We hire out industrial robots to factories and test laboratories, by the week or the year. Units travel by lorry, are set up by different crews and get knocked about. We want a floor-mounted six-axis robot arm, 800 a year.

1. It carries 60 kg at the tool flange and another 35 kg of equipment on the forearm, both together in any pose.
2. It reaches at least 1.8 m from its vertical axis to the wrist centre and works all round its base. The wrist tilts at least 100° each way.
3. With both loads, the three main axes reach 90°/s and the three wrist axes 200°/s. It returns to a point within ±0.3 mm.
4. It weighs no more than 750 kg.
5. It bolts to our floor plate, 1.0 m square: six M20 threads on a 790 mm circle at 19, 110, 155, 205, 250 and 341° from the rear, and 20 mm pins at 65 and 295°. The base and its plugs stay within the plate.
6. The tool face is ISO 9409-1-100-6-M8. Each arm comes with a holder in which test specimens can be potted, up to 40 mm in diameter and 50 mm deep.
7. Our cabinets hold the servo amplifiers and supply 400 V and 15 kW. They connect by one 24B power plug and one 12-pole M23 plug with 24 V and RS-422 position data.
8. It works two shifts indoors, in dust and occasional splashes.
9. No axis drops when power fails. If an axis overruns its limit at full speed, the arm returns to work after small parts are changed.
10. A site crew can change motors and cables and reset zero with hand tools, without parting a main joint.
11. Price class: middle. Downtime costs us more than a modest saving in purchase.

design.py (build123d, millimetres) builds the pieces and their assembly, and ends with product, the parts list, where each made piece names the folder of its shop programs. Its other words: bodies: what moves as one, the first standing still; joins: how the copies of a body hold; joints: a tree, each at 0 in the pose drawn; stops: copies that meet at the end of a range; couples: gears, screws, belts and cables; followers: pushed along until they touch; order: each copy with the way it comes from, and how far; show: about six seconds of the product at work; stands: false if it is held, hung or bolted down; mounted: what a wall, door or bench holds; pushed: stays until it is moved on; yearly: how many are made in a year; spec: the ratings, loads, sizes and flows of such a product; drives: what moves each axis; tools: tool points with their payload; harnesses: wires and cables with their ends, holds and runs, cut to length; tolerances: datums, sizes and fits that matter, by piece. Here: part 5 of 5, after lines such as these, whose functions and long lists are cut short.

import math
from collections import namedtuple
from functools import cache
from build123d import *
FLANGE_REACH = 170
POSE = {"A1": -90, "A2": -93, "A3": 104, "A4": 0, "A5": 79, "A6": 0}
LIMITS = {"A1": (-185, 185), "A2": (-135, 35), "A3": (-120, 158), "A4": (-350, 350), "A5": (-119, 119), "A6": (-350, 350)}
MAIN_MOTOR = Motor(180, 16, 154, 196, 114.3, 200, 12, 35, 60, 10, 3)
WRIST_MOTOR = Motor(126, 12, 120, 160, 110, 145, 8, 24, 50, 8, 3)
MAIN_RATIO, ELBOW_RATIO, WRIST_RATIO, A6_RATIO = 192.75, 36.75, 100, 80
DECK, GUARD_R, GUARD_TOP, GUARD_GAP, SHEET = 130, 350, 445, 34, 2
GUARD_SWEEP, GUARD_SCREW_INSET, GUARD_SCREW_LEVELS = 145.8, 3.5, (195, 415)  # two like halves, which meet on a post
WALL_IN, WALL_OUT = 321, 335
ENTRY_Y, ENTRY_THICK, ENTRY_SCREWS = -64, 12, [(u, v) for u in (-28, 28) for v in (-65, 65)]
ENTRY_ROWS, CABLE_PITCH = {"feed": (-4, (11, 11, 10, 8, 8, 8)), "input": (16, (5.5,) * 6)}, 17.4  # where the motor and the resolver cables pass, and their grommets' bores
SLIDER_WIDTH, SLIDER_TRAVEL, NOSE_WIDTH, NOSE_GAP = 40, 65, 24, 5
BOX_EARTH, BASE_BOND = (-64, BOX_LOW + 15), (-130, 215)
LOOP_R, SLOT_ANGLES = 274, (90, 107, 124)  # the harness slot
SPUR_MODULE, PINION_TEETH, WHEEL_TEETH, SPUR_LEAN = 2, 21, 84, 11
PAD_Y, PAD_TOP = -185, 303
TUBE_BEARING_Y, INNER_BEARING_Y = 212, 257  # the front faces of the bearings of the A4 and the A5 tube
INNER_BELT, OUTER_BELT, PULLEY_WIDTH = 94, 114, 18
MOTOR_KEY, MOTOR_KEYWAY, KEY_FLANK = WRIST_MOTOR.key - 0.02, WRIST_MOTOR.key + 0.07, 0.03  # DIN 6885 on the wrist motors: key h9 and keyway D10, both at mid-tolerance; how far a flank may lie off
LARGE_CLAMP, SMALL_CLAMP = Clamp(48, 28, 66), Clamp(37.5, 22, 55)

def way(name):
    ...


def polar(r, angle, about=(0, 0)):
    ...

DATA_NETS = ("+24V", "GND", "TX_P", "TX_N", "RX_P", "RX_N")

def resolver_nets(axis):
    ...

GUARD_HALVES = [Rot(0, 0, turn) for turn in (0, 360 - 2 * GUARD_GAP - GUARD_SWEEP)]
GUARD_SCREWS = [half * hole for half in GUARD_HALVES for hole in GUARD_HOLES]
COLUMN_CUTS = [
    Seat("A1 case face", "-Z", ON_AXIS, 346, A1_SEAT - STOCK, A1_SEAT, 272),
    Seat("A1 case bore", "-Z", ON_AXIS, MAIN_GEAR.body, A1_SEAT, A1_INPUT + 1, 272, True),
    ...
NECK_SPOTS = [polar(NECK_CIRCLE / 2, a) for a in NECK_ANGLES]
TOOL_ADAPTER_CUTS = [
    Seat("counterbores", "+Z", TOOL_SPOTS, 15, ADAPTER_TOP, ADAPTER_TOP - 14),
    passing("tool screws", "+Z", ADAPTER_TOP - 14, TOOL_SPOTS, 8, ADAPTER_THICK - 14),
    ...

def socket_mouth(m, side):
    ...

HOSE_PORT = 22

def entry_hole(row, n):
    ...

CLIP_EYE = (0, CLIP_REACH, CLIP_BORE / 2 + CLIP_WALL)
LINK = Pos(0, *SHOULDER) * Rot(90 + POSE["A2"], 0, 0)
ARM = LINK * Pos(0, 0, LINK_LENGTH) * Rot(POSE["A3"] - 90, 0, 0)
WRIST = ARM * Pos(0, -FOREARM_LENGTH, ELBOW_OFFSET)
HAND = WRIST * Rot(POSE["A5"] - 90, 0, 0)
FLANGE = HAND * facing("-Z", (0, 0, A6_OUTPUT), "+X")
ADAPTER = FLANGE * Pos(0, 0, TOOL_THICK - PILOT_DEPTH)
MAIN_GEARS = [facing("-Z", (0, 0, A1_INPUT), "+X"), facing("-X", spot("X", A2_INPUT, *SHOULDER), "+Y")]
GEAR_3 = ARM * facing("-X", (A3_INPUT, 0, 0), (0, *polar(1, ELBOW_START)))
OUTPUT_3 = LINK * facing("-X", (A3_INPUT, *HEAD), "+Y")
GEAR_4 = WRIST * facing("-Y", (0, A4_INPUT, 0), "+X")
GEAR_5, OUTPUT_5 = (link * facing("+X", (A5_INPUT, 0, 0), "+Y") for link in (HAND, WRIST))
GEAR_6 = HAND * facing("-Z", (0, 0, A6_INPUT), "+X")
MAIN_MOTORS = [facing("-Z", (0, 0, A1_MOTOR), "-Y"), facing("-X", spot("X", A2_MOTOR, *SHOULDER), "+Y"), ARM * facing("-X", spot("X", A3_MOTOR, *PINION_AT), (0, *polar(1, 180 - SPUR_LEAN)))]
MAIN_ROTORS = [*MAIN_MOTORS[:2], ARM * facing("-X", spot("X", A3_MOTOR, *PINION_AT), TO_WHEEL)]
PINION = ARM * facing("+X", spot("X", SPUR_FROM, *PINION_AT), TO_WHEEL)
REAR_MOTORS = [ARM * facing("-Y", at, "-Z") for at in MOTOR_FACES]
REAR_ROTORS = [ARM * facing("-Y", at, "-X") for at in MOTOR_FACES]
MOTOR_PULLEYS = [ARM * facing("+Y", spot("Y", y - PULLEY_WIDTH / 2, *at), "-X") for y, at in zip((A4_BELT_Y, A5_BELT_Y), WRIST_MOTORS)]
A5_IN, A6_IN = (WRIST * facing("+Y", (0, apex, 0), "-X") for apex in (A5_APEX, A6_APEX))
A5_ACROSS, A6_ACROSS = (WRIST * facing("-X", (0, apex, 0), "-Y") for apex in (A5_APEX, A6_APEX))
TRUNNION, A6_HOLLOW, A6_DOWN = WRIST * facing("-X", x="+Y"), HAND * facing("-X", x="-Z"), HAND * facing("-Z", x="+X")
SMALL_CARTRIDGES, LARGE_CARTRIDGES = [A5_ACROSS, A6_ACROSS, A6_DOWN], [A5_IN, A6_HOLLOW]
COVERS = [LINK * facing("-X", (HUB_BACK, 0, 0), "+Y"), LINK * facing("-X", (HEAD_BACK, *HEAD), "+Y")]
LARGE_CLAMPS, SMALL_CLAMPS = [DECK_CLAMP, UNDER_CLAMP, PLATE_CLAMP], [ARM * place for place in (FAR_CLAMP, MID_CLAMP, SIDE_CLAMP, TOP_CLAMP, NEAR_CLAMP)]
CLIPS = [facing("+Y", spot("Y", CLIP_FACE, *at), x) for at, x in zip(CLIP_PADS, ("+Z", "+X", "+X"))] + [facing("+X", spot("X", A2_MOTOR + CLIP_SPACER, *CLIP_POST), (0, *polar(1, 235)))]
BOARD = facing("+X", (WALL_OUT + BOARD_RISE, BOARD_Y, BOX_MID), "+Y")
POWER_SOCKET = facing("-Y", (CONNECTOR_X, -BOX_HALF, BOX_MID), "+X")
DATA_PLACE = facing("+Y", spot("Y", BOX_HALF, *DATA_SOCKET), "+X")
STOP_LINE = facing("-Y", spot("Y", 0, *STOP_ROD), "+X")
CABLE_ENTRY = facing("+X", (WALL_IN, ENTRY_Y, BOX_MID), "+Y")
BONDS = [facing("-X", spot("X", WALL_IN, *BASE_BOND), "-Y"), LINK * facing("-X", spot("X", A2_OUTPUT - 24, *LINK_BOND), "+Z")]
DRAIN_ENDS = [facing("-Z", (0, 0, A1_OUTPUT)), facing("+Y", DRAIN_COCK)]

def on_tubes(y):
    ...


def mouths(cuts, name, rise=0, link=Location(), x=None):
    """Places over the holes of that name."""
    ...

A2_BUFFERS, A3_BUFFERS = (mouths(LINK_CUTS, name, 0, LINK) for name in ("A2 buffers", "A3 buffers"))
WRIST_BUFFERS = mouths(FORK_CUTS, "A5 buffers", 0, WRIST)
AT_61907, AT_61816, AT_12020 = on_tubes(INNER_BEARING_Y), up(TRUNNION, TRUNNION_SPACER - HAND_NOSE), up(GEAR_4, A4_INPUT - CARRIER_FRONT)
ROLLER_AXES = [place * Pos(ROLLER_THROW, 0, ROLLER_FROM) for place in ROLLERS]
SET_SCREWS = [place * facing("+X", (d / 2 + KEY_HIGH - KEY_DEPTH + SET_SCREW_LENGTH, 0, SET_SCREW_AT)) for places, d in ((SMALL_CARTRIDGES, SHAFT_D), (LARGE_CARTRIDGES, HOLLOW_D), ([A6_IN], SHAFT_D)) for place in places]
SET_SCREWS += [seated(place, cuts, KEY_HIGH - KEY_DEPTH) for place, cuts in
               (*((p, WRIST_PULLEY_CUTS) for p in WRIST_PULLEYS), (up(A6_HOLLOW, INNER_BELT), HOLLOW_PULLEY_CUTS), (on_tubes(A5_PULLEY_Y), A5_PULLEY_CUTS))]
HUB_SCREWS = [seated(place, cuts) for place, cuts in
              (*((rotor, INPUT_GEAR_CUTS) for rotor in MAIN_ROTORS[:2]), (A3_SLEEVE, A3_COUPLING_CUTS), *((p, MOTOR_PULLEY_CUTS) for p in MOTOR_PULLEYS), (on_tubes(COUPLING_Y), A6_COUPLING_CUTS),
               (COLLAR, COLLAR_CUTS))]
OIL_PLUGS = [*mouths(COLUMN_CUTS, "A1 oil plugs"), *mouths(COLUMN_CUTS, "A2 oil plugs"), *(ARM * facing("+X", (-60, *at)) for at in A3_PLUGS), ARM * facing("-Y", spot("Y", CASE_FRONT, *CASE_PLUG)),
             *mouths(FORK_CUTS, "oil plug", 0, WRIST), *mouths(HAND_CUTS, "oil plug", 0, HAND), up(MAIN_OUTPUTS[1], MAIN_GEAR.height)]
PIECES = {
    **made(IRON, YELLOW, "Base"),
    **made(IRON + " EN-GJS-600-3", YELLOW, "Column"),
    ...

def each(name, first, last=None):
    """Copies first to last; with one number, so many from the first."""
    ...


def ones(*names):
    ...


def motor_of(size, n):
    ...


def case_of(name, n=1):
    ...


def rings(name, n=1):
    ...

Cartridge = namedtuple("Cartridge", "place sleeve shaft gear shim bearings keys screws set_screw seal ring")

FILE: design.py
def cartridge(place, shaft, n, large=False, sealed=True):
    size, bearing, gear = ("Large", "Thin bearing", "Hollow mitre gear") if large else ("Small", "Small bearing", "Mitre gear")
    row = n + len(SMALL_CARTRIDGES) * large
    return Cartridge(place, f"{size} sleeve-{n}", shaft, f"{gear}-{n}", f"{size} shim-{n}", [rings(bearing, k) for k in (2 * n - 1, 2 * n)],
                     each(f"{size} key", max(2 * n - 1 - large, 1), 2 * n - large), each("Sleeve screw", 4 * row - 3, 4 * row), f"Set screw-{row}", [f"{size} seal-{n}"] * sealed, [f"Sleeve O ring-{n + 2 * large}"] * sealed)


CARTRIDGES = {"A5 across": cartridge(A5_ACROSS, "Long shaft-1", 1), "A6 across": cartridge(A6_ACROSS, "Short shaft-1", 2), "A6 down": cartridge(A6_DOWN, "Short shaft-2", 3, sealed=False),
              "A5 drive": cartridge(A5_IN, "A5 input shaft-1", 1, True), "A6 hollow": cartridge(A6_HOLLOW, "Hollow shaft-1", 2, True)._replace(sleeve="Trunnion-1")}


def turning(name):
    c = CARTRIDGES[name]
    return [c.shaft, c.gear, c.set_screw, c.shim, *c.keys, *(inner for _, inner in c.bearings)]


def standing(*names):
    return [copy for c in map(CARTRIDGES.get, names) for copy in (c.sleeve, *c.screws, *c.seal, *c.ring, *(outer for outer, _ in c.bearings))]


BUFFERS = [([f"{name}-{n}", f"{name} foot-{n}"], place) for name, places in (("Stop buffer", A2_BUFFERS), ("Elbow buffer", A3_BUFFERS)) for n, place in enumerate(places, 1)]
BODIES = {
    "base": ["Base-1"],
    "column": [*ones("Column", "Pad screw", "Slot cover", "Long gauge cartridge", "Clip spacer"), *each("Cable clip", 4), *each("Clip screw", 4), *each("Slot screw", 4), *case_of("Main"), *case_of("Main", 2), *each("Main case screw", 32), *motor_of("Main", 1), *motor_of("Main", 2),
               *each("Main O ring", 2), *each("Main motor screw", 8), "Notch pin-2", *each("Oil plug", 4), *each("Motor O ring", 2), *each("Large hose clamp", 2, 3), *each("Clamp screw", 3, 6)],
    "link arm": [*ones("Link arm", "Hub cover", "Head cover", "A3 reducer output", "A3 end cap"), "Main reducer output-2", *each("Main output screw", 13, 24), *each("Link cover screw", 12),
                 *each("Hose gland", 2), *each("Gland trumpet", 2), *each("Gland nut", 2), *each("A3 output screw", 10), "Gauge cartridge-1", "Notch pin-3", *each("A2 output washer", 12), *each("A3 output washer", 10),
                 *(copy for buffer, _ in BUFFERS for copy in buffer), "Bonding screw-2", "Bonding washer-2", "Oil plug-12"],
    "forearm": [*ones("Forearm", "Motor plate", "Wrist neck", "Wrist ring", "Forearm cap", "Pinion bearing outer", "Pinion seal", "A4 tube bearing outer", "A3 O ring", "A4 carrier", "Fork bearing outer", "Bearing retainer"),
                *each("Carrier screw", 3), *each("Retainer screw", 4), "Gauge cartridge-5", *case_of("A3"), *each("A3 case screw", 10),
                *motor_of("Main", 3), *each("A3 motor screw", 4), *each("Plate screw", 10), *(c for n in (1, 2, 3) for c in motor_of("Wrist", n)), *each("Wrist motor screw", 4), *each("Rear belt", 2),
                *each("Motor slide", 2), *each("Slide motor screw", 8), *each("Slide washer", 8), *each("Slide screw", 8), *each("Window cap", 2),
                *each("Neck screw", 12), *each("Wrist screw", 12), *case_of("A4"), *each("A4 case screw", 12), "Gauge cartridge-2", *each("Oil plug", 5, 7), *each("Small hose clamp", 5), *each("Clamp screw", 7, 16)],
    "fork": [*ones("Fork", "A4 reducer output", "A5 reducer output", "Belt cover", "Cheek cap", "A5 wrist belt", "A6 wrist belt", "Trunnion bearing outer", "A5 roller screw", "A6 roller screw"), *each("Roller eccentric", 2), *each("A4 output screw", 16), *each("A5 output screw", 16),
             *ones("Fork bearing inner", "A4 hub", "A4 drive flange"), *each("A4 hub screw", 8), *each("Drive pin", 4),
             *standing("A5 across", "A6 across", "A5 drive"), "A6 shaft bearing outer-1", *each("Belt cover screw", 7), *each("Fork cap", 2), *each("Wrist buffer", 2), "Gauge cartridge-3", "Notch pin-4", *each("Oil plug", 8, 9)],
    "tilting housing": [*ones("Tilting housing", "Trunnion bearing inner", "Trunnion spacer", "A5 O ring", "A6 O ring"), *case_of("A5"), *each("A5 case screw", 10), *case_of("A6"), *each("A6 case screw", 12), *standing("A6 down", "A6 hollow"), "Gauge cartridge-4", "Notch pin-5",
                        *each("Oil plug", 10, 11)],
    "flange": [*ones("Tool flange", "A6 reducer output", "Tool adapter", "Specimen holder", "Holder screw", "Adapter rim screw"), *each("Tool pin", 2), *each("A6 output screw", 12), *each("Adapter screw", 6), "Notch pin-6"],
    "trailing stop": ["Stop slider-1"],
    "A1 rotor": ones("Main rotor", "A1 input gear", "Hub screw"),
    "A2 rotor": ["Main rotor-2", "A2 input gear-1", "Hub screw-2"],
    "A3 wheel": ones("Spur wheel", "A3 centre gear"),
    "A3 rotor": ["Main rotor-3", *ones("A3 coupling", "Pinion shaft", "Pinion key", "Pinion bearing inner"), "Hub screw-3"],
    "A4 drive": [*ones("A4 tube", "A4 spline sleeve", "A4 pulley", "A4 wave generator", "A4 tube bearing inner", "A5 tube bearing outer"), "Large key-4", *ones("Large circlip", "Bore circlip"), *each("Large pulley flange", 2)],
    "A4 rotor": [*ones("Wrist rotor", "Motor pulley"), "Hub screw-4"],
    "A5 cross": [*ones("A5 cross shaft", "A5 wave generator", "Shaft collar"), "Wrist pulley-3", *each("Pulley flange", 2), *each("Small key", 8, 9), "Set screw-9", "Hub screw-7"],
    "A5 across": [*turning("A5 across"), "Wrist pulley-1", "Set screw-7"],
    "A5 drive": [*turning("A5 drive"), *ones("A5 tube", "A5 spline sleeve", "A5 pulley", "A5 tube bearing inner", "Needle seal"), *each("Large pulley flange", 3, 4), "Large key-5", *each("Small circlip", 2), *each("Needle bush", 2), "Set screw-11"],
    "A5 rotor": ["Wrist rotor-2", "Motor pulley-2", "Hub screw-5"],
    "A6 down": [*turning("A6 down"), "A6 wave generator-1"],
    "A6 hollow": [*turning("A6 hollow"), "Hollow pulley-1", *each("Pulley flange", 3, 4), "Needle seal-2", *each("Needle bush", 3, 4), "Set screw-10"],
    "A6 across": [*turning("A6 across"), "Wrist pulley-2", "Set screw-8"],
    "A6 rotor": ["Wrist rotor-3", *ones("A6 coupling", "A6 tube", "A6 spline sleeve", "A6 input shaft", "A6 shaft bearing inner"), "Mitre gear-4", "Set screw-6", "Small shim-4", "Small key-7", "Small key-10", "Hub screw-6"],
    "A5 roller": ["Tension roller-1"],
    "A6 roller": ["Tension roller-2"],
}

FLANGES = {"Wrist pulley-3": each("Pulley flange", 2), "Hollow pulley-1": each("Pulley flange", 3, 4), "A4 pulley-1": each("Large pulley flange", 2), "A5 pulley-1": each("Large pulley flange", 3, 4)}
# Gears, pulleys and couplings slide onto their keys and are held by set screws; the tubes' splined sleeves, the A3 motor and the wave generators plug in.
PRESSED = {
    "Connection box-1": each("Board standoff", 4),  # clinched into the sheet
    "Spur wheel-1": ["A3 centre gear-1"],  # warmed and shrunk on over its key
    "A3 reducer output-1": ["A3 end cap-1"],
    **FLANGES,  # each flange is then staked with a punch at six places
    **{f"{axis} spline sleeve-1": [f"{axis} tube-1"] for axis in ("A4", "A5", "A6")},  # warmed and shrunk on
    "A4 tube-1": ["A4 pulley-1"], "A5 tube bearing outer-1": ["A4 pulley-1"],  # tight enough to hold when 50 K warmer
    "Pinion shaft-1": ["Pinion bearing inner-1"], "Trunnion-1": ["Trunnion bearing inner-1"],
    "A5 input shaft-1": [*each("Needle bush", 2), "Needle seal-1"], "Hollow shaft-1": [*each("Needle bush", 3, 4), "Needle seal-2"], **{c.sleeve: c.seal for c in CARTRIDGES.values()},
    "Forearm-1": [*ones("Forearm cap", "Pinion seal"), *each("Window cap", 2)], "Fork-1": [*each("Fork cap", 2), "Fork bearing inner-1"],
    "A4 drive flange-1": each("Drive pin", 4), "A4 hub-1": each("Drive pin", 4),
    "Tool flange-1": ["Tool pin-1"], "Tool adapter-1": ["Tool pin-2"],
}
KEYED = {  # keys are tapped into P9 keyways, which are drawn at the key's width
    "Pinion shaft-1": ["Pinion key-1"], "A4 tube-1": ["Large key-4"], "A5 tube-1": ["Large key-5"], "A6 coupling-1": ["Small key-10"],
    "A5 cross shaft-1": each("Small key", 8, 9), "A6 input shaft-1": ["Small key-7"], **{c.shaft: c.keys for c in CARTRIDGES.values()},
}
BONDED = {  # retaining compound keeps the rings of single bearings from creeping, and takes the play out of keyed seats
    "A6 coupling-1": ["A6 tube-1"], "Long shaft-1": ["Wrist pulley-1"], "Short shaft-1": ["Wrist pulley-2"], "A5 cross shaft-1": ["Wrist pulley-3"], "Hollow shaft-1": ["Hollow pulley-1"],
    "Forearm-1": ones("Pinion bearing outer", "A4 tube bearing outer"), "Fork-1": ones("A6 shaft bearing outer", "Trunnion bearing outer"),
    "A4 tube-1": ["A4 tube bearing inner-1"], "A5 tube-1": ["A5 tube bearing inner-1"], "A6 input shaft-1": ["A6 shaft bearing inner-1"],
}
NOTCH_HOSTS = ones("Base", "Column", "Link arm", "Fork", "Tilting housing", "Tool flange")
JOINS = [[host, guest, how] for table, how in ((PRESSED, "press"), (KEYED, "press"), (BONDED, "glue")) for host, guests in table.items() for guest in guests]
JOINS += [[host, pin, "press"] for host, pin in zip(NOTCH_HOSTS, each("Notch pin", 6))]
JOINS += [["Connection box-1", "Box frame-1", "weld"]]
JOINS += [["Stop rod-1", clip, "snap"] for clip in each("Small circlip", 3, 4)]
JOINS += [["Base-1", tube, "glue"] for tube in each("Crush tube", 2)]  # a bead of adhesive sealant keeps each against its lug
# In a cartridge the shaft's collar and the gear shut both bearings in against the sleeve's middle shoulder.
JOINS += [[seat, ring, "press"] for c in CARTRIDGES.values() for pair in c.bearings for seat, ring in zip((c.sleeve, c.shaft), pair)]


def toward(place, name="+Z"):
    return [round(v, 6) for v in (place * Pos(way(name))).position - place.position]


def point(place, *at):
    return [round(v, 3) for v in (place * Pos(*at or (0, 0, 0))).position]


def put(names, place=None, side="+Z", travel=60):
    names = [names] if isinstance(names, str) else list(names)
    return {"put": names, "from": toward(place, side), "travel": travel} if place is not None else {"put": names}


def steered(name, place, *moves):
    """moves: (way, distance) from its place outward."""
    return {"put": [name], "path": [[distance * v for v in toward(place, side)] for side, distance in moves]}


def group(name, *steps):
    return {"group": name, "steps": list(steps)}


def cartridge_in(name, *more):
    """A bearing cartridge is built on the bench, pushed into its bore and screwed. The shaft enters the first bearing while an anvil can still back its inner ring; the second is pressed on by both rings."""
    c = CARTRIDGES[name]
    return [group(name, put(c.sleeve), put(c.bearings[1], c.place), put(c.shaft, c.place, travel=90), put(c.bearings[0], c.place, "-Z"),
                  *(put(seal, c.place, travel=130) for seal in c.seal), *({"put": [ring], "in_place": "opened"} for ring in c.ring), put(c.shim, c.place, "-Z"),
                  put(c.keys, c.place, "+X"), put(c.gear, c.place, "-Z"), put(c.set_screw, c.place, "+X"), *more),
            put("@" + name, c.place, travel=170), put(c.screws, c.place, travel=110)]


def reducer_in(name, inner, place, side="+Z", travel=130, n=1, more=()):
    """The O-ring is stretched into its groove, and the reducer goes into its bore."""
    label = f"{name} reducer {n}"
    return [group(label, put([*case_of(name, n), f"{name} reducer output-{n}", *ones(*inner)]), {"put": [f"{name} O ring-{n}"], "in_place": "opened"}, *more), put("@" + label, place, side, travel)]


def set_screw(n):
    return put(f"Set screw-{n}", SET_SCREWS[n - 1])


def hub_screw(n):
    return put(f"Hub screw-{n}", HUB_SCREWS[n - 1])


def pulley_on(name, screw, place, side="+Z"):
    """A pulley gets any set screw and flanges on the bench, and slides onto its shaft."""
    rims = [put(flange, place, end) for flange, end in zip(FLANGES.get(name, ()), ("-Z", "+Z"))]
    return [group(name, put(name), *rims, *[screw] * bool(screw)), put("@" + name, place, side, 70)]


def oil_plugs(*numbers):
    return [put(f"Oil plug-{n}", OIL_PLUGS[n - 1], travel=30) for n in numbers]


def belt_on(axis, n):  # the belt is hooked over the flanged pulley and slid onto the plain one; then the roller tensions it
    return [{"put": [f"{axis} wrist belt-1"], "in_place": "threaded"}, put([f"Roller eccentric-{n}", f"Tension roller-{n}"], TRUNNION), put(f"{axis} roller screw-1", TRUNNION)]


WORLD = Location()

HAND_STEPS = [
    put("Tilting housing-1"), put("Notch pin-5", HAND, "-X"), *cartridge_in("A6 down"),
    *reducer_in("A6", ["A6 wave generator"], GEAR_6), put(each("A6 case screw", 12), GEAR_6),
    group("flange", put("Tool flange-1"), put("Notch pin-6", FLANGE, "+X"), put("Tool pin-1", FLANGE)), put("@flange", FLANGE), put(each("A6 output screw", 12), FLANGE),
    *reducer_in("A5", ["A5 wave generator"], GEAR_5), put(each("A5 case screw", 10), GEAR_5), put("Gauge cartridge-4", GEAR_5), *oil_plugs(10, 11),
]
WRIST_STEPS = [
    put("Fork-1"), put("Notch pin-4", WRIST), *oil_plugs(8, 9),
    group("A6 input", put("A6 input shaft-1"), put(rings("A6 shaft bearing"), A6_IN, "-Z"), put("Small shim-4", A6_IN, "-Z"), put("Small key-7", A6_IN, "+X"), put("Mitre gear-4", A6_IN, "-Z"), put("Set screw-6", A6_IN, "+X")),
    put("@A6 input", A6_IN, "-Z", 600),
    *cartridge_in("A5 drive", put("Needle bush-1", A5_IN, "-Z"), put("Needle bush-2", A5_IN), put("Needle seal-1", A5_IN)),
    *cartridge_in("A5 across"), *cartridge_in("A6 across"),
    put("Fork cap-1", WRIST, "+X"), put("Fork cap-2", WRIST, "-Y"), *(put(buffer, place) for buffer, place in zip(each("Wrist buffer", 2), WRIST_BUFFERS)),
    group("tilting housing", *HAND_STEPS), put("@tilting housing", WRIST, "-Y", 260), put("Cheek cap-1", WRIST, "+X", 80), put(each("A5 output screw", 16), WRIST, "+X", 80),
    *cartridge_in("A6 hollow", put("Needle bush-3", TRUNNION, "-Z"), put("Needle bush-4", TRUNNION), put("Needle seal-2", TRUNNION), put("A5 cross shaft-1", TRUNNION, travel=200), put("Shaft collar-1", TRUNNION, "-Z", 100), hub_screw(7),
                  put(each("Small key", 8, 9), TRUNNION, "+X"), put(rings("Trunnion bearing"), TRUNNION, "-Z", 160), put("Trunnion spacer-1", TRUNNION, "-Z", 160)),
    *pulley_on("Hollow pulley-1", set_screw(10), TRUNNION), *pulley_on("Wrist pulley-2", set_screw(8), TRUNNION), *belt_on("A6", 2),
    *pulley_on("Wrist pulley-3", set_screw(9), TRUNNION), *pulley_on("Wrist pulley-1", set_screw(7), TRUNNION), *belt_on("A5", 1),
    put("Gauge cartridge-3", TRUNNION),
    group("ring", put("Wrist ring-1"), put(rings("Fork bearing"), WRIST, "+Y")), put("@ring", WRIST, "+Y", 220), put("Gauge cartridge-5", WRIST),
    put("A4 hub-1", WRIST, "+Y", 170), put(each("A4 hub screw", 8), WRIST, "+Y", 170), put("A4 carrier-1", WRIST, "+Y", 170), put(each("Carrier screw", 3), WRIST, "+Y", 110),
    group("A4 reducer", put([*case_of("A4"), *ones("A4 reducer output", "A4 wave generator")]), put("A4 drive flange-1", GEAR_4), put(each("A4 output screw", 16), GEAR_4), put(each("Drive pin", 4), GEAR_4)),
    put("@A4 reducer", WRIST, "+Y", 170), put(each("A4 case screw", 12), WRIST, "+Y", 110),
    put("Belt cover-1", TRUNNION), put(each("Belt cover screw", 7), TRUNNION),  # like the link's covers and the back of the box it is bedded on flange sealant, which is not drawn
]
FOREARM_STEPS = [
    put("Forearm-1"), *oil_plugs(5, 6, 7), put("Gauge cartridge-2", ARM, "+X", 40),
    group("pinion", put("Pinion shaft-1"), put(rings("Pinion bearing"), PINION, travel=130), put("Pinion seal-1", PINION, travel=130), put("Pinion key-1", PINION, "+X"), put("A3 coupling-1", PINION), hub_screw(3)), put("@pinion", PINION, travel=220),
    *reducer_in("A3", ["A3 centre gear"], GEAR_3, more=[put("Spur wheel-1", ARM, "+X"), put("A3 end cap-1", OUTPUT_3)]), put(each("A3 case screw", 10), GEAR_3),
    group("A5 tube", put("A5 tube-1"), put("A5 spline sleeve-1", ARM, "-Y")),
    group("tubes", put("A4 tube-1"), put("Large circlip-1", ARM, "+Y"), put(rings("A4 tube bearing"), ARM, "+Y"), put("Bearing retainer-1", ARM, "+Y"), put("Large key-4", ARM, "-X"),
          put("@A5 tube", ARM, "-Y", 720), put("A4 spline sleeve-1", ARM, "-Y", 120), put("Small circlip-1", ARM, "+Y"), *pulley_on("A4 pulley-1", None, AT_61907),
          put(rings("A5 tube bearing"), ARM, "+Y"), put("Bore circlip-1", ARM, "+Y"), put("Small circlip-2", ARM, "+Y"), put("Large key-5", ARM, "-X"), *pulley_on("A5 pulley-1", set_screw(11), AT_61907)),
    steered("@tubes", ARM, ("+Y", 80), ("+Z", 5), ("+Y", 700)), put(each("Retainer screw", 4), ARM, "+Y", 100),  # lifted a little while the A4 sleeve passes the pinion
    *({"put": [belt], "in_place": "threaded"} for belt in each("Rear belt", 2)), put("Motor plate-1", ARM, "+Y"), put(each("Plate screw", 10), ARM, "+Y"),
    # Each slide goes on at the inner end of its slots, where the plain pulley enters the slack belt, and is then drawn outward.
    *(step for n in (1, 2) for step in (
        group(f"wrist motor {n}", put([*motor_of("Wrist", n), f"Wrist rotor-{n}"]), put(f"Motor slide-{n}", ARM, "-Y"), put(each("Slide motor screw", 4 * n - 3, 4 * n), ARM, "+Y", 200),
              *pulley_on(f"Motor pulley-{n}", hub_screw(n + 3), MOTOR_PULLEYS[n - 1], "-Z")), put(f"@wrist motor {n}", ARM, "+Y", 120))),
    put(each("Slide washer", 8), ARM, "+Y", 200), put(each("Slide screw", 8), ARM, "+Y", 200), put(each("Window cap", 2), ARM, "-X"),
    group("wrist motor 3", put([*motor_of("Wrist", 3), "Wrist rotor-3"]), put("A6 coupling-1", ARM, "-Y"), hub_screw(6), put("Small key-10", ARM, "-X"), put("A6 tube-1", ARM, "-Y"), put("A6 spline sleeve-1", ARM, "-Y")),
    put("@wrist motor 3", ARM, "+Y", 900), put(each("Wrist motor screw", 4), ARM, "+Y", 200),
    put([*motor_of("Main", 3), "Main rotor-3"], ARM, "+X", 100), put(each("A3 motor screw", 4), ARM, "+X", 240), put("Forearm cap-1", ARM, "+X"),
    *(step for n, place in enumerate(SMALL_CLAMPS, 1) for step in (put(f"Small hose clamp-{n}", place), put(each("Clamp screw", 2 * n + 5, 2 * n + 6), place))),
]
COLUMN_STEPS = [
    put("Column-1"), put("Notch pin-2", WORLD, "-X"), *oil_plugs(1, 2, 3, 4),
    *(step for n, gear, motor in zip((1, 2), MAIN_GEARS, MAIN_MOTORS) for step in (
        *reducer_in("Main", [], gear, travel=300, n=n), put(each("Main case screw", 16 * n - 15, 16 * n), gear, travel=130),
        put(f"Motor O ring-{n}", motor, "-Z"), group(f"main motor {n}", put([*motor_of("Main", n), f"Main rotor-{n}"]), put(f"A{n} input gear-1", motor, travel=80), hub_screw(n)),
        put(f"@main motor {n}", motor, "-Z", 650), put(each("Main motor screw", 4 * n - 3, 4 * n), motor, "-Z", 240))),
    *(step for n in (2, 3) for step in (put(f"Large hose clamp-{n}", LARGE_CLAMPS[n - 1]), put(each("Clamp screw", 2 * n - 1, 2 * n), LARGE_CLAMPS[n - 1]))),
    put("Clip spacer-1", CLIPS[-1]), *(put(f"{name}-{n}", place) for n, place in enumerate(CLIPS, 1) for name in ("Cable clip", "Clip screw")),
    put("Long gauge cartridge-1", WORLD), put("Pad screw-1", mouths(COLUMN_CUTS, "pad screw")[0]), put("Drain fitting-1", WORLD, "-Z"), *oil_plugs(12),
]
BOX_STEPS = [
    put("Connection box-1"), put("Box frame-1", BOARD), put(each("Board standoff", 4), BOARD, "-Z"), put(ones("Power socket", "Power plug"), POWER_SOCKET), put(each("Socket screw", 4), POWER_SOCKET, travel=100),
    put(each("Socket nut", 4), POWER_SOCKET, "-Z", 20), put("Resolver board-1", BOARD, travel=90), put(each("Board screw", 4), BOARD, travel=90),
    put("Data socket-1", DATA_PLACE), put("Data socket nut-1", DATA_PLACE, "-Z", 20),
]
ORDER = [
    put("Base-1"), put("Notch pin-1", WORLD), put("Large hose clamp-1", WORLD), put(each("Clamp screw", 2), WORLD),
    put(each("Crush tube", 2), WORLD), put("Stop slider-1", WORLD), put("Stop rod-1", STOP_LINE, travel=420), put("Small circlip-3", STOP_LINE, "-Z"), put("Small circlip-4", STOP_LINE),
    put("Drain cock-1", DRAIN_ENDS[1]),
    put("Cable entry-1", CABLE_ENTRY, "-Z"), put(each("Entry screw", 4), CABLE_ENTRY, "-Z"),
    group("box", *BOX_STEPS), put("@box", BOARD), put(each("Lid spacer", 8), BOARD, travel=100), put("Earth washer-1", BOARD), put("Earth screw-1", BOARD),
    put("Box earth washer-1", BOARD, travel=100), put("Box earth screw-1", BOARD, travel=100),
    group("column", *COLUMN_STEPS), put("@column", WORLD, travel=200), put(each("Main output screw", 12), WORLD, "-Z", 400),
    group("link arm", put("Link arm-1"), put("Notch pin-3", LINK, "+X"), *(put(buffer, place) for buffer, place in BUFFERS), put("Gauge cartridge-1", LINK, "-X")),
    put("@link arm", LINK, "-X", 250), put(each("A2 output washer", 12), LINK, "-X", 240), put(each("Main output screw", 13, 24), LINK, "-X", 240),
    group("forearm", *FOREARM_STEPS), put("@forearm", LINK, "+X", 150), put(each("A3 output washer", 10), LINK, "-X", 200), put(each("A3 output screw", 10), LINK, "-X", 200),
    put("Wrist neck-1", WRIST, "-Y", 80), put(each("Neck screw", 12), WRIST, "-Y", 140),
    group("wrist", *WRIST_STEPS), put("@wrist", WRIST, "-Y", 160),
    *(steered(name, WRIST, ("-Y", 57), ((x, 0, z), 120)) for name, (x, z) in zip(each("Wrist screw", 12), NECK_SPOTS)),
    *(step for part in ("washer", "screw") for step in (steered(f"Bonding {part}-1", WORLD, ("-X", 110), ("-Y", 320)), put(f"Bonding {part}-2", LINK, "-X", 200))),
    # Here the harness is laid, with base and link arm open; the link's covers hang on it.
    *(step for n, (cover, place) in enumerate(zip(ones("Hub cover", "Head cover"), COVERS), 1) for step in (
        group(cover, put(cover), put([f"Hose gland-{n}", f"Gland trumpet-{n}"], place), put(f"Gland nut-{n}", place, "-Z")), put("@" + cover, place), put(each("Link cover screw", 6 * n - 5, 6 * n), place))),
    *(put(f"Cable guard-{n}", half, (*polar(1, GUARD_GAP + GUARD_SWEEP / 2), 0), 320) for n, half in enumerate(GUARD_HALVES, 1)), *(put(f"Guard screw-{n}", place) for n, place in enumerate(GUARD_SCREWS, 1)),
    put("Slot cover-1", WORLD), put(each("Slot screw", 4), WORLD), put(each("Lid gasket", 2), BOARD), put(each("Box lid", 2), BOARD), put(each("Lid washer", 8), BOARD), put(each("Lid screw", 8), BOARD),
    put("Tool adapter-1", FLANGE), put(each("Adapter screw", 6), FLANGE), put("Tool pin-2", FLANGE), put("Specimen holder-1", FLANGE), put("Holder screw-1", FLANGE, travel=130),
    put("Adapter rim screw-1", mouths(TOOL_ADAPTER_CUTS, "rim screw", 0, ADAPTER)[0]),
]


# ---------------------------------------------------------------- motion

def hinge(name, on, place, side="+Z", moves=None):
    joint = {"name": name, "type": "hinge", "on": on, "moves": moves or name, "at": point(place), "axis": toward(place, side)}
    return {**joint, "range": [end - POSE[name] for end in LIMITS[name]]} if moves else joint


# The ranges are the controller's, which also keeps the tool off the column. Buffers lie just beyond them on A1, A2, A3 and A5.
JOINTS = [
    hinge("A1", "base", MAIN_GEARS[0], moves="column"), hinge("A2", "column", MAIN_GEARS[1], "-Z", "link arm"), hinge("A3", "link arm", GEAR_3, "-Z", "forearm"),
    hinge("A4", "forearm", GEAR_4, "-Z", "fork"), hinge("A5", "fork", WRIST, "+X", "tilting housing"), hinge("A6", "tilting housing", GEAR_6, "-Z", "flange"),
    hinge("A1 rotor", "column", MAIN_ROTORS[0]), hinge("A2 rotor", "column", MAIN_ROTORS[1], "-Z"),
    hinge("A3 wheel", "forearm", GEAR_3, "-Z"), hinge("A3 rotor", "forearm", PINION),
    hinge("A4 drive", "forearm", on_tubes(TUBE_BEARING_Y)), hinge("A4 rotor", "forearm", REAR_ROTORS[0], "-Z"),
    hinge("A5 cross", "tilting housing", TRUNNION), hinge("A5 across", "fork", A5_ACROSS), hinge("A5 drive", "fork", A5_IN), hinge("A5 rotor", "forearm", REAR_ROTORS[1], "-Z"),
    hinge("A6 down", "tilting housing", A6_DOWN), hinge("A6 hollow", "tilting housing", A6_HOLLOW), hinge("A6 across", "fork", A6_ACROSS), hinge("A6 rotor", "fork", A6_IN),
    hinge("A5 roller", "fork", ROLLER_AXES[0]), hinge("A6 roller", "fork", ROLLER_AXES[1]),
    {**hinge("trailing stop", "base", STOP_LINE), "type": "slide", "range": [-SLIDER_TRAVEL, SLIDER_TRAVEL]},
]


def couple(follows, drive, between, **how):
    return {"follows": follows, "drive": drive, "between": between, **how}


COUPLES = [
    couple("A1 rotor", "A1", ones("A1 input gear", "Main reducer output"), ratio=-MAIN_RATIO, unit=True),
    couple("A2 rotor", "A2", ["A2 input gear-1", "Main reducer output-2"], ratio=MAIN_RATIO, unit=True),
    couple("A3 wheel", "A3", ones("A3 centre gear", "A3 reducer output"), ratio=-ELBOW_RATIO, unit=True),
    couple("A3 rotor", "A3 wheel", ones("Pinion shaft", "Spur wheel"), ratio=-WHEEL_TEETH / PINION_TEETH),
    couple("A4 drive", "A4", ones("A4 wave generator", "A4 reducer output"), ratio=-WRIST_RATIO, unit=True),
    couple("A4 rotor", "A4 drive", ones("Motor pulley", "A4 pulley"), belt="Rear belt-1"),
    couple("A5 cross", "A5", ones("A5 wave generator", "A5 reducer output"), ratio=-WRIST_RATIO, unit=True),
    couple("A5 across", "A5 cross", ["Wrist pulley-1", "Wrist pulley-3"], belt="A5 wrist belt-1"),
    couple("A5 drive", "A5 across", ones("Hollow mitre gear", "Mitre gear"), ratio=-1),
    couple("A5 rotor", "A5 drive", ["Motor pulley-2", "A5 pulley-1"], belt="Rear belt-2"),
    couple("A6 down", "A6", ones("A6 wave generator", "A6 reducer output"), ratio=A6_RATIO, unit=True),
    couple("A6 hollow", "A6 down", ["Hollow mitre gear-2", "Mitre gear-3"], ratio=-1),
    couple("A6 across", "A6 hollow", ["Wrist pulley-2", "Hollow pulley-1"], belt="A6 wrist belt-1"),
    couple("A6 rotor", "A6 across", ["Mitre gear-4", "Mitre gear-2"], ratio=-1),
]


def drive(joint, size, n, rated, peak, speed, **more):
    return {"joint": joint, "by": [f"{size} motor-{n}", f"{size} rotor-{n}"], "rated": rated, "peak": peak, "speed": speed, "brake": True, **more}


# The cabinet is left out. It feeds these rails through the two sockets of the connection box:
#   six servo channels, 3 x 400 V: Power socket to each motor's power plug; A1 and A2 12 A on 2.5 mm2, A3 6 A on 1.5 mm2, A4 to A6 4 A on 0.75 mm2, each with its earth core;
#     the phases of A1 to A3, up to 26 A at peak torque, lie on the 40 A contacts
#   brakes, 24 V from the brake output of each channel, in the same cables: 1.4 A for A1 to A3, 0.8 A for A4 to A6; a brake holds when it has no current
#   logic, 24 V 0.4 A: Data socket to the resolver board, which makes 5 V for the six excitation drivers and 3.3 V, and answers over RS-422
#   resolvers and temperature sensors: J1 to J6 of the board to each motor's signal plug, on twisted pairs
#   screens: bonded all round in the cable entry frame, and in the metal shells of the M23 plugs
#   earth: the Power socket's earth contact has a wire of its own to the box and base; the M8 screw outside takes the bonding lead to the cabinet;
#     column and forearm are earthed by the earth cores of the motors that are screwed to their bare seats, the link arm by a wire from the base
# The stop button on the pendant opens the cabinet's contactors, which cuts the servo channels and the brake outputs.

def listed(*points, link=WORLD):
    return [point(link, *p) for p in points]


def round_base(*places):
    return listed(*((*polar(r, angle), z) for r, angle, z in places))


def clamped(name, place, clamp):
    return {"by": name, "at": point(place, 0, 0, clamp.rise), "along": toward(place, "+X")}


MOTORS = dict(zip(LIMITS, zip(each("Main motor", 3) + each("Wrist motor", 3), MAIN_MOTORS + REAR_MOTORS, [MAIN_MOTOR] * 3 + [WRIST_MOTOR] * 3)))
ENDS = {name: {"on": copy, "by": "ring M6", "at": point(place), "out": toward(place, "+X"), "row": toward(place)} for name, copy, place in zip(("base bond", "link bond"), each("Bonding screw", 2), BONDS)}
CABLES, TAILS, GROMMETS = [], [["base bond", 145, "window"], ["link bond", 140, "inside"]], {}
BOX_TAILS = {"feed": (100, 182), "input": (76, 195)}  # lengths in the box, and behind the top grommet
LEADS = {  # where a motor's two cables leave the trunk, their length and their way
    "A1": ["plate", 325, *listed((-290, 40, 520), (-225, 0, 522), (-150, 0, 530))],
    "A2": ["clip 4", 440, *listed((185, -275, 680), (190, -300, 610), (130, -325, 590), (95, -340, 660))],
    "A3": ["arch", 245, *listed((125, 125, 225), (140, 62, 210), link=ARM)],
    "A4": ["near", 425, *listed((125, 195, 88), (125, 255, 85), (115, 285, 160), (95, 285, 255), link=ARM)],
    "A5": ["near", 315, *listed((118, 185, 60), (92, 260, -12), link=ARM)],
    "A6": ["near", 346, *listed((115, 200, 78), (100, 275, 75), (88, 345, 135), link=ARM)],
}
for n, (axis, (motor, place, size)) in enumerate(MOTORS.items()):
    section, amps, brake = (0.75, 4, 0.8) if size is WRIST_MOTOR else (1.5, 6, 1.4) if axis == "A3" else (2.5, 12, 1.4)
    ENDS[f"{axis} feed"] = {"on": "Power socket-1", "by": "screw", "at": point(POWER_SOCKET, 0, (2.5 - n) * CABLE_PITCH, -SHEET), "out": toward(POWER_SOCKET, "-Z"), "row": toward(POWER_SOCKET, "+X"), "pitch": 4}
    ENDS[f"{axis} input"] = {"board": "Resolver board-1", "ref": f"J{n + 1}", "keyed": "by axis label"}
    for plug, side in (("power", 1), ("signal", -1)):
        ENDS[f"{axis} {plug}"] = {"on": motor, "by": "M23 6" if plug == "power" else "M23 12", "at": point(place, *socket_mouth(size, side)), "out": toward(place), "keyed": "by insert and axis label"}
    CABLES += [
        {"kind": f"6x{section} screened robot cable", "from": f"{axis} feed", "to": f"{axis} power", **({"d": 11} if section == 2.5 else {}),
         "cores": [[f"{axis}_{net}", str(pin), str(pin), colour, load] for pin, (net, colour, load) in
                   enumerate((("U", "black", amps), ("V", "brown", amps), ("PE", "green-yellow", 0), ("BRAKE", "red 0.5 mm2", brake), ("BRAKE_0V", "blue 0.5 mm2", brake), ("W", "grey", amps)), 1)]},
        {"kind": "8x0.14 screened robot cable, four twisted pairs", "from": f"{axis} input", "to": f"{axis} signal",
         "cores": [[net, str(pin), str(pin), colour, 0.05] for pin, (net, colour) in enumerate(zip(resolver_nets(axis), ("white", "brown", "green", "yellow", "grey", "pink", "blue", "red")), 1)]}]
    GROMMETS |= {f"{axis} {row} grommet": {"by": "Cable entry-1", "at": point(CABLE_ENTRY, *entry_hole(row, n), -ENTRY_THICK / 2), "along": toward(CABLE_ENTRY, "-Z")} for row in ENTRY_ROWS}
    TAILS += [*([f"{axis} {row}", in_box, f"{axis} {row} grommet", behind - 8 * n, "window"] for row, (in_box, behind) in BOX_TAILS.items()), *([*LEADS[axis], f"{axis} {plug}"] for plug in ("power", "signal"))]

HOLDS = {
    **GROMMETS, "window": {"at": [205, -135, 258], "along": [-0.35, -0.8, -0.5]},
    "inside": {"at": point(LINK, -290, 0, 80), "along": toward(LINK, (0.15, 0, 1))},
    **{name: clamped(copy, place, LARGE_CLAMP) for name, copy, place in zip(("deck", "under", "plate"), each("Large hose clamp", 3), LARGE_CLAMPS)},
    **{name: {"by": copy, "at": point(place, 0, 0, 8), "along": toward(place), "after": "Link cover screw-12"} for name, copy, place in zip(("hub", "head"), each("Hose gland", 2), COVERS)},
    **{name: clamped(copy, place, SMALL_CLAMP) for name, copy, place in zip(("far", "mid", "side", "top", "near"), each("Small hose clamp", 5), SMALL_CLAMPS)},
    **{f"clip {n}": {"by": f"Cable clip-{n}", "at": point(place, *CLIP_EYE), "along": toward(place, "+X")} for n, place in enumerate(CLIPS, 1)},
    "arch": {"at": point(ARM, 128, 188, 276), "along": toward(ARM, (0.25, -0.1, -1))},
}
TRUNK = [
    {"via": ["window", 230, "deck"], "cover": "conduit 36"},
    {"via": ["deck", 1800, *round_base((285, -104, 162), (285, -144, 165), (300, -170, 296), *((LOOP_R, angle, 428) for angle in range(-141, 50, 30))), "under"], "cover": "conduit 36"},
    {"via": ["under", 515, *round_base((LOOP_R, 85, 436), (LOOP_R, 110, 474), (285, 135, 512)), "plate"], "cover": "conduit 36"},
    {"via": ["plate", 335, *listed((-285, 30, 512), (-215, -60, 520)), "clip 1", 232, "clip 2", 120, "clip 3", 238, "clip 4"], "cover": "conduit 22"},
    {"via": ["plate", 1000, *listed((-430, 10, 540), (-600, -90, 640), (-600, -270, 770)), "hub"], "cover": "conduit 28"},
    {"via": ["hub", 146, "inside", 875, *listed((-278, 0, 200), (-240, 0, 480), (-212, 0, 700), (-218, 0, 810), link=LINK), "head"], "cover": "conduit 28"},
    {"via": ["head", 1320, *listed((-510, -70, 5), (-600, -260, 15), (-510, -480, 30), (-310, -540, 45), (-150, -420, 85), link=ARM), "far"], "cover": "conduit 28"},
    {"via": ["far", 230, "mid", 187, "side", 200, "top"], "cover": "conduit 28"},
    {"via": ["top", 169, "arch", 130, "near"], "cover": "conduit 28"},
]
HARNESSES = [
    {"name": "Arm", "after": "Bonding screw-2", "ends": ENDS, "holds": HOLDS, "runs": TRUNK + TAILS, "cables": CABLES, "wires": [["PE", "base bond.1", "link bond.1", "2.5 mm2 flex green-yellow"]]},
    {"name": "Earth", "after": "Box earth screw-1", "runs": [["socket", 85, "box"]], "wires": [["PE", "socket.1", "box.1", "2.5 mm2 green-yellow"]],
     "ends": {"socket": {"on": "Power socket-1", "by": "screw", "at": point(POWER_SOCKET, 0, -53, -SHEET), "out": toward(POWER_SOCKET, "-Z")},
              "box": {"on": "Box earth screw-1", "by": "ring M6", "at": [WALL_OUT + SHEET, *BOX_EARTH], "out": [0, -1, 0], "row": [1, 0, 0]}}},
    {"name": "A1 drain", "after": "Main output screw-12", "runs": [["gear", 585, *listed((0, 10, 200), (0, 90, 70), (0, 220, 35)), "cock"]], "cables": [{"kind": "PU hose", "d": 10, "from": "gear", "to": "cock"}],
     "ends": {name: {"on": copy, "by": "fitting", "at": point(place, 0, 0, side * HOSE_PORT), "out": toward(place, (0, 0, side))}
              for name, copy, place, side in zip(("gear", "cock"), ones("Drain fitting", "Drain cock"), DRAIN_ENDS, (1, -1))}},
    {"name": "Data", "after": "Data socket nut-1", "runs": [{"via": ["board", 75, "socket"], "cover": "twisted"}],
     "ends": {"board": {"board": "Resolver board-1", "ref": "J7"},
              "socket": {"on": "Data socket-1", "by": "solder", "at": point(DATA_PLACE, 0, 0, -10), "out": toward(DATA_PLACE, "-Z"), "row": toward(DATA_PLACE, "+Y"), "pitch": 2.5}},
     "wires": [[net, f"board.{pin}", f"socket.{pin}", f"AWG24 {colour}", 0.4 if pin < 3 else 0.03] for pin, (net, colour) in enumerate(zip(DATA_NETS, ("red", "blue", "white", "brown", "green", "yellow")), 1)]},
]


def key_flanks(width, z):
    """Both flanks of a wrist motor's key, or of the keyway over it."""
    return {"features": [{"at": [(WRIST_MOTOR.shaft + WRIST_MOTOR.key_high) / 2, side * width / 2, z], "place": KEY_FLANK} for side in (-1, 1)]}


TOLERANCES = {"Wrist rotor": key_flanks(MOTOR_KEY, WRIST_MOTOR.stub / 2), "Motor pulley": key_flanks(MOTOR_KEYWAY, PULLEY_WIDTH), "together": [["A4 hub", "A4 drive flange"]]}

product = {
    "name": "Six-axis industrial robot arm, 60 kg",
    "yearly": 800,
    "pieces": PIECES,
    "bodies": BODIES,
    "joins": JOINS,
    "tolerances": TOLERANCES,
    "joints": JOINTS,
    "couples": COUPLES,
    "followers": [{"joint": "trailing stop", "between": ones("Stop slider", "Column"), "pushed": True}],
    "stops": [{"joint": "trailing stop", "at": side * SLIDER_TRAVEL, "between": ["Stop slider-1", f"Crush tube-{n}"]} for n, side in ((1, -1), (2, 1))],
    "drives": [drive("A1", "Main", 1, 3600, 7800, 128), drive("A2", "Main", 2, 3600, 7800, 102), drive("A3", "Main", 3, 1170, 2900, 128),
               drive("A4", "Wrist", 1, 270, 650, 260), drive("A5", "Wrist", 2, 250, 650, 245, **{"with": "A4"}), drive("A6", "Wrist", 3, 150, 390, 322, **{"with": "A4"})],
    "tools": [{"on": "Tool flange-1", "at": point(HAND, 0, 0, -FLANGE_REACH), "payload_kg": 60}],
    "harnesses": HARNESSES,
    "order": ORDER,
    "show": [{"move": {"A2": 25, "A3": 0, "A5": -25}, "seconds": 1.2},
             {"move": {"A4": 35, "A5": -50, "A6": 90}, "seconds": 1},
             {"move": {"A4": -35, "A5": 0, "A6": -270}, "seconds": 1.4},
             {"move": {"A1": -80, "A2": 10, "A3": -35, "A4": 0, "A5": 25, "A6": 0}, "seconds": 1.4},
             {"move": {"A2": 40, "A3": -10, "A5": -30}, "seconds": 0.8},
             {"move": {"A1": 0, "A2": 0, "A3": 0, "A5": 0}, "seconds": 1.4}],
    "stands": False,
    "mounted": ["Base-1"],
    "spec": {"grams": 668000, "volts": 400, "watts": 15000, "mates": [["Tool flange-1", "PCD 100"]],
             "loads": [{"on": "Tool flange-1", "newtons": 590, "way": [0, 0, -1]}, {"on": "Forearm-1", "newtons": 345, "way": [0, 0, -1], "at": point(ARM, 0, PAD_Y, PAD_TOP)}]},
}
